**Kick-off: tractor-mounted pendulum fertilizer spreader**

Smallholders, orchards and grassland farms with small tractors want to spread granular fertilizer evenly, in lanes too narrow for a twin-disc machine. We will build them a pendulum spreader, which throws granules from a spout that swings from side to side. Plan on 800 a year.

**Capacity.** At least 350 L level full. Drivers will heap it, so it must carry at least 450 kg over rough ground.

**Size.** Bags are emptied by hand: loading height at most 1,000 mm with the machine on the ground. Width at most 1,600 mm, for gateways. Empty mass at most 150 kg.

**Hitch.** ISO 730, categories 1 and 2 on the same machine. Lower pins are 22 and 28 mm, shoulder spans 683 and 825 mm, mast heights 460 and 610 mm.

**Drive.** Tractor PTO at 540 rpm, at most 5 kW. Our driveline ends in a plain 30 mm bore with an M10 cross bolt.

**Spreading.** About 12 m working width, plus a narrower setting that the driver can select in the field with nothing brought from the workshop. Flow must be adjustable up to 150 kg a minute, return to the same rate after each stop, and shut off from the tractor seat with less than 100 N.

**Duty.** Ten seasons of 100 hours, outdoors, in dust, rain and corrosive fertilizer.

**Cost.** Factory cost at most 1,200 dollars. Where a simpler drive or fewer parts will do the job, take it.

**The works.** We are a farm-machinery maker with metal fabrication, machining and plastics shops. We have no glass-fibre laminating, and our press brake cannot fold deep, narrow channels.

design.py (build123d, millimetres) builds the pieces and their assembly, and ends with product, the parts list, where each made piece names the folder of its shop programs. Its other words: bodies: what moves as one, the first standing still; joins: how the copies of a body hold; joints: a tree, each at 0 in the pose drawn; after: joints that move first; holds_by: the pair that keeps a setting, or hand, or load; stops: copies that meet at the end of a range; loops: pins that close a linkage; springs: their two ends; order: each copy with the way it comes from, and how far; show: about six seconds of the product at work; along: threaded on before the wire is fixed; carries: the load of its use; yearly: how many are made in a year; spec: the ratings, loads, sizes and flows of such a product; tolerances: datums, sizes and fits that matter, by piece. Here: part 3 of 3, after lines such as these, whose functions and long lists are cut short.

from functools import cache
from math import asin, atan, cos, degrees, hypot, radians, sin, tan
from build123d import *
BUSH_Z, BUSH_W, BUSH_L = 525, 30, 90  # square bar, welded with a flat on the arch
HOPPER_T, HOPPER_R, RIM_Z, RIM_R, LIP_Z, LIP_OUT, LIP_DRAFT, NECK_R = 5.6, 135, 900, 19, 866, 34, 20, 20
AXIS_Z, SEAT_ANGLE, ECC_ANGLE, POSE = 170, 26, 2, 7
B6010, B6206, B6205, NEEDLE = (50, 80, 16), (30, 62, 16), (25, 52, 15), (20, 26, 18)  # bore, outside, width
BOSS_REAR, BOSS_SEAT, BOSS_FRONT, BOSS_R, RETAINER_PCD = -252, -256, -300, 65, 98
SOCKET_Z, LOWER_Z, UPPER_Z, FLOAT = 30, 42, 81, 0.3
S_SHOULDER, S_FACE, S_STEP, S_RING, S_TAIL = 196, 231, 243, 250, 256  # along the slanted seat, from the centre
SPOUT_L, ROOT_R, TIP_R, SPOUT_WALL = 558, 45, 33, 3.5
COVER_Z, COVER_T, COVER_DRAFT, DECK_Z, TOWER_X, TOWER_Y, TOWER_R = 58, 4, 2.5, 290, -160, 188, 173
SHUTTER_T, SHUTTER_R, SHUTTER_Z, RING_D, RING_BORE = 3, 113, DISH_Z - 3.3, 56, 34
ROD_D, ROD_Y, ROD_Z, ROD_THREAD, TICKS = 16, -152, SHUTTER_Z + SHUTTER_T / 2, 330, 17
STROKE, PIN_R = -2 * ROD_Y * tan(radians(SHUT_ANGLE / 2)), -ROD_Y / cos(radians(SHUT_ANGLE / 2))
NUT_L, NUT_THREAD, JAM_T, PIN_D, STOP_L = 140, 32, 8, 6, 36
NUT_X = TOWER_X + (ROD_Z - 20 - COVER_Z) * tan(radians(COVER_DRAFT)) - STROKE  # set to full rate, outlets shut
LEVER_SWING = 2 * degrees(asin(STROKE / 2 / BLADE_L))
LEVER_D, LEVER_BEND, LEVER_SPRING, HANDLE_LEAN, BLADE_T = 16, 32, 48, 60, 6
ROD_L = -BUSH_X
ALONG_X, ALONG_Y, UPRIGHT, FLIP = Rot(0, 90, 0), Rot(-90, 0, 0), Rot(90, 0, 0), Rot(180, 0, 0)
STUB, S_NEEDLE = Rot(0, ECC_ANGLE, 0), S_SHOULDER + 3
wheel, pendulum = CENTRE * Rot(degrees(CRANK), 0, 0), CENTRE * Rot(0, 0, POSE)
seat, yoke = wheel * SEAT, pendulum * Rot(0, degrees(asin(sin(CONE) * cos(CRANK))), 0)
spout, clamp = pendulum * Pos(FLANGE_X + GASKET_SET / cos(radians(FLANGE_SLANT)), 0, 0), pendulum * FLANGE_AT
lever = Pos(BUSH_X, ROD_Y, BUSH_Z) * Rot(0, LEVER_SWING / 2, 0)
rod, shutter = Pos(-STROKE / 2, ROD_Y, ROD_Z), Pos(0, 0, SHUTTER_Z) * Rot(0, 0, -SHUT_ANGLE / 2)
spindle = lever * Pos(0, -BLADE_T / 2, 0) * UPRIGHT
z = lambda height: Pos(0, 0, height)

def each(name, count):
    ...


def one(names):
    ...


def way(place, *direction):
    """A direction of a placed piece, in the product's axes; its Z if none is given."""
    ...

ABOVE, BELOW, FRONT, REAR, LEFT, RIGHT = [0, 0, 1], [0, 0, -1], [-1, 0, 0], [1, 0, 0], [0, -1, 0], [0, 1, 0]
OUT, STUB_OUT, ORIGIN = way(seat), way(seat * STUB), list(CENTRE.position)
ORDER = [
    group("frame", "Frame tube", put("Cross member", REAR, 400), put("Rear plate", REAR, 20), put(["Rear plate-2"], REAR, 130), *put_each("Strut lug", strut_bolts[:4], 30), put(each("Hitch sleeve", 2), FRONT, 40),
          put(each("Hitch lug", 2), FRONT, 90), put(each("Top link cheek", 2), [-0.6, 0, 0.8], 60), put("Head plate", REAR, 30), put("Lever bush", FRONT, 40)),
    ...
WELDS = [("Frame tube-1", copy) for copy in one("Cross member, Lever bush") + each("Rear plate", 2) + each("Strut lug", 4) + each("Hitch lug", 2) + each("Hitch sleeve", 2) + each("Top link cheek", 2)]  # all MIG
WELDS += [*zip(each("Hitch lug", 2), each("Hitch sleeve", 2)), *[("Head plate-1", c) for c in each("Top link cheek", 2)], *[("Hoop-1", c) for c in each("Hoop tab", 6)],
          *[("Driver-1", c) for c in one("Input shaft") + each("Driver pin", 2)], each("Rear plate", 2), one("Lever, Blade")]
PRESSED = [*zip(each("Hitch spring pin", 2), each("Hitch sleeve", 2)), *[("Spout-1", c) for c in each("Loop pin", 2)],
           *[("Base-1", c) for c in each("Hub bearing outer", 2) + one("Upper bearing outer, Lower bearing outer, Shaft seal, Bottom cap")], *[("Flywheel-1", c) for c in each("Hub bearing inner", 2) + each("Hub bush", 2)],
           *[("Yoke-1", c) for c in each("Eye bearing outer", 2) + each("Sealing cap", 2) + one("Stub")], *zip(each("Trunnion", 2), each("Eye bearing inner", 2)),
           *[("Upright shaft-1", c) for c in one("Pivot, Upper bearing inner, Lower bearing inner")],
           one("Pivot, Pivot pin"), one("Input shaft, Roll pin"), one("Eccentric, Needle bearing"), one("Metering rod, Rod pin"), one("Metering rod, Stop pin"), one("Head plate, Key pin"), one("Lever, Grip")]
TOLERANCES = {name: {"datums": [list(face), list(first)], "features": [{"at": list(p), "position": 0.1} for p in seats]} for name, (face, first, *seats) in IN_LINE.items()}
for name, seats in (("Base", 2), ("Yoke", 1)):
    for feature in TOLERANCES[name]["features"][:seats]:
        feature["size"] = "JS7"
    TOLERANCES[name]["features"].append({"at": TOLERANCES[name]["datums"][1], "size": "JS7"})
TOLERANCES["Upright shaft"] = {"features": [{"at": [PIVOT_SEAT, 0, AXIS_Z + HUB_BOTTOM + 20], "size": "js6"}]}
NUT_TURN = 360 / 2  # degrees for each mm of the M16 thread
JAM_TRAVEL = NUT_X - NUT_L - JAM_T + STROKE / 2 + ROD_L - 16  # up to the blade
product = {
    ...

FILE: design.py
    "bodies": {"frame": one("Frame tube"),
               "flywheel": one("Flywheel, Driver, Input shaft, Thrust washer, Roll pin, Spacer, Hub circlip, Lock cap")  # the buffers' wind-up of 4 degrees in the bushes is no joint
               + [c for name in ("Buffer", "Hub bush", "Driver pin", "Cap washer", "Cap screw", "Hub bearing inner") for c in each(name, 2)],
               "eccentric": one("Eccentric, Needle bearing, Grease nipple, Lock spring"), "lock": one("Lock ring"),
               "pendulum": one("Pivot, Upright shaft, Pivot pin, Upper bearing inner, Lower bearing inner, Circlip, Bowl, Spout gasket, Spout, Spout flange, Tip loop, Agitator, Agitator washer, Agitator nut")
               + [c for name in ("Trunnion", "Trunnion washer", "Trunnion bolt", "Eye bearing inner", "Bowl screw", "Spout washer", "Spout bolt", "Loop pin") for c in each(name, 2)],
               "yoke": one("Yoke, Stub") + each("Eye bearing outer", 2) + each("Sealing cap", 2) + each("Grease nipple", 4)[2:],
               "lever": one("Lever, Blade, Grip, Lever washer, Lever nut"), "rod": one("Metering rod, Rod pin, Stop pin, Rod bolt, Rod nut"),
               "shutter": one("Turning plate"), "setting nut": one("Setting nut"), "jam nut": one("Jam nut")},
    "joins": [[*pair, "weld"] for pair in WELDS] + [[*pair, "press"] for pair in PRESSED] + [[*one(pair), "snap"] for pair in ("Circlip, Upright shaft", "Hub circlip, Flywheel", "Plug, Cover")]
    + [["Neck seal-1", "Fixed plate-1", "glue"], ["Spout gasket-1", "Pivot-1", "glue"], ["Shaft cap-1", "Fixed plate-1", "rests"]],
    "joints": [
        {"name": "pto", "type": "hinge", "on": "frame", "moves": "flywheel", "at": [BOSS_SEAT, 0, AXIS_Z], "axis": REAR,
         "after": {"width": 0}},  # the lock keeps the eccentric still while the input turns; it runs at any of the settings
        {"name": "width", "type": "hinge", "on": "flywheel", "moves": "eccentric", "at": list((seat * z(S_FACE)).position), "axis": OUT,
         "after": {"unlock": S_RING - S_STEP, "pto": 0}, "holds_by": one("Lock ring, Lock cap")},  # locks every 60 degrees: 56 degrees of swing at 0, 48 at 180
        {"name": "unlock", "type": "slide", "on": "eccentric", "moves": "lock", "at": list((seat * z(S_RING)).position), "axis": way(seat, 0, 0, -1), "range": [0, S_RING - S_STEP]},
        {"name": "swing", "type": "hinge", "on": "frame", "moves": "pendulum", "at": [0, 0, UPPER_Z], "axis": ABOVE},
        {"name": "rock", "type": "hinge", "on": "pendulum", "moves": "yoke", "at": ORIGIN, "axis": way(pendulum * ALONG_Y)},
        {"name": "open", "type": "hinge", "on": "frame", "moves": "lever", "at": list(lever.position), "axis": LEFT, "range": [0, LEVER_SWING],
         "holds_by": one("Blade, Lever bush")},  # by friction, under the lever spring; the whole range is there at full rate only
        {"name": "link", "type": "hinge", "on": "lever", "moves": "rod", "at": list((rod * Pos(-ROD_L, 0)).position), "axis": RIGHT},
        {"name": "shutter", "type": "hinge", "on": "frame", "moves": "shutter", "at": [0, 0, SHUTTER_Z], "axis": ABOVE},
        {"name": "rate", "type": "screw", "on": "rod", "moves": "setting nut", "at": [NUT_X - NUT_L, ROD_Y, ROD_Z], "axis": REAR, "pitch": 2, "range": [0, STROKE * NUT_TURN],
         "after": {"jam": 90}, "holds_by": one("Setting nut, Jam nut")},
        {"name": "jam", "type": "screw", "on": "rod", "moves": "jam nut", "at": [NUT_X - NUT_L, ROD_Y, ROD_Z], "axis": FRONT, "pitch": 2,
         "range": [0, JAM_TRAVEL * NUT_TURN]}],  # at lower rates it also follows the setting nut rearward
    "loops": [{"between": ["eccentric", "yoke"], "at": list((seat * STUB * z(S_NEEDLE + NEEDLE[2] / 2)).position), "axis": STUB_OUT},
              {"type": "slot", "between": ["shutter", "rod"], "at": list(rod.position), "axis": ABOVE, "along": way(shutter, *LEFT)}],
    "stops": [{"joint": "open", "at": 0, "between": one("Stop pin, Cover")}, {"joint": "open", "at": LEVER_SWING, "between": one("Setting nut, Cover")},
              {"joint": "unlock", "at": 0, "between": one("Lock ring, Lock cap")}, {"joint": "unlock", "at": S_RING - S_STEP, "between": one("Lock ring, Eccentric")}],
    "springs": [{"copy": "Lock spring-1", "from": ["eccentric", list((seat * z(S_FACE - 0.3)).position)], "to": ["lock", list((seat * z(S_RING)).position)]},
                {"copy": "Lever spring-1", "from": ["frame", list((spindle * z(BUSH_L)).position)], "to": ["lever", list((spindle * z(BUSH_L + LEVER_SPRING)).position)]}],
    "order": ORDER,
    "tolerances": TOLERANCES,
    "show": [{"move": {"pto": 360 * turns, "open": opening, "width": 0}, "seconds": seconds, "steady": True}
             for turns, opening, seconds in ((1, 0, 1.5), (2, LEVER_SWING, 1.2), (5, LEVER_SWING, 2.4), (6, 0, 1.2))],
    "carries": [{"on": one("Hopper"), "newtons": 5130}],  # 523 kg of granules, spread over its sloping walls

    "spec": {"size": [None, None, RIM_Z], "grams": 139000, "use": "vehicle, outdoor", "rpm": 540,
             "flows": [{"of": "granules", "in": [60, 60, DECK_Z], "out": list((spout * Pos(SPOUT_L - 100, 0)).position), "open": {"open": LEVER_SWING}, "shut": {"open": 0}, "bore": 20}],
             "loads": [{"joint": "pto", "newton_metres": 78}, {"joint": "open", "newtons": 100}]},
}
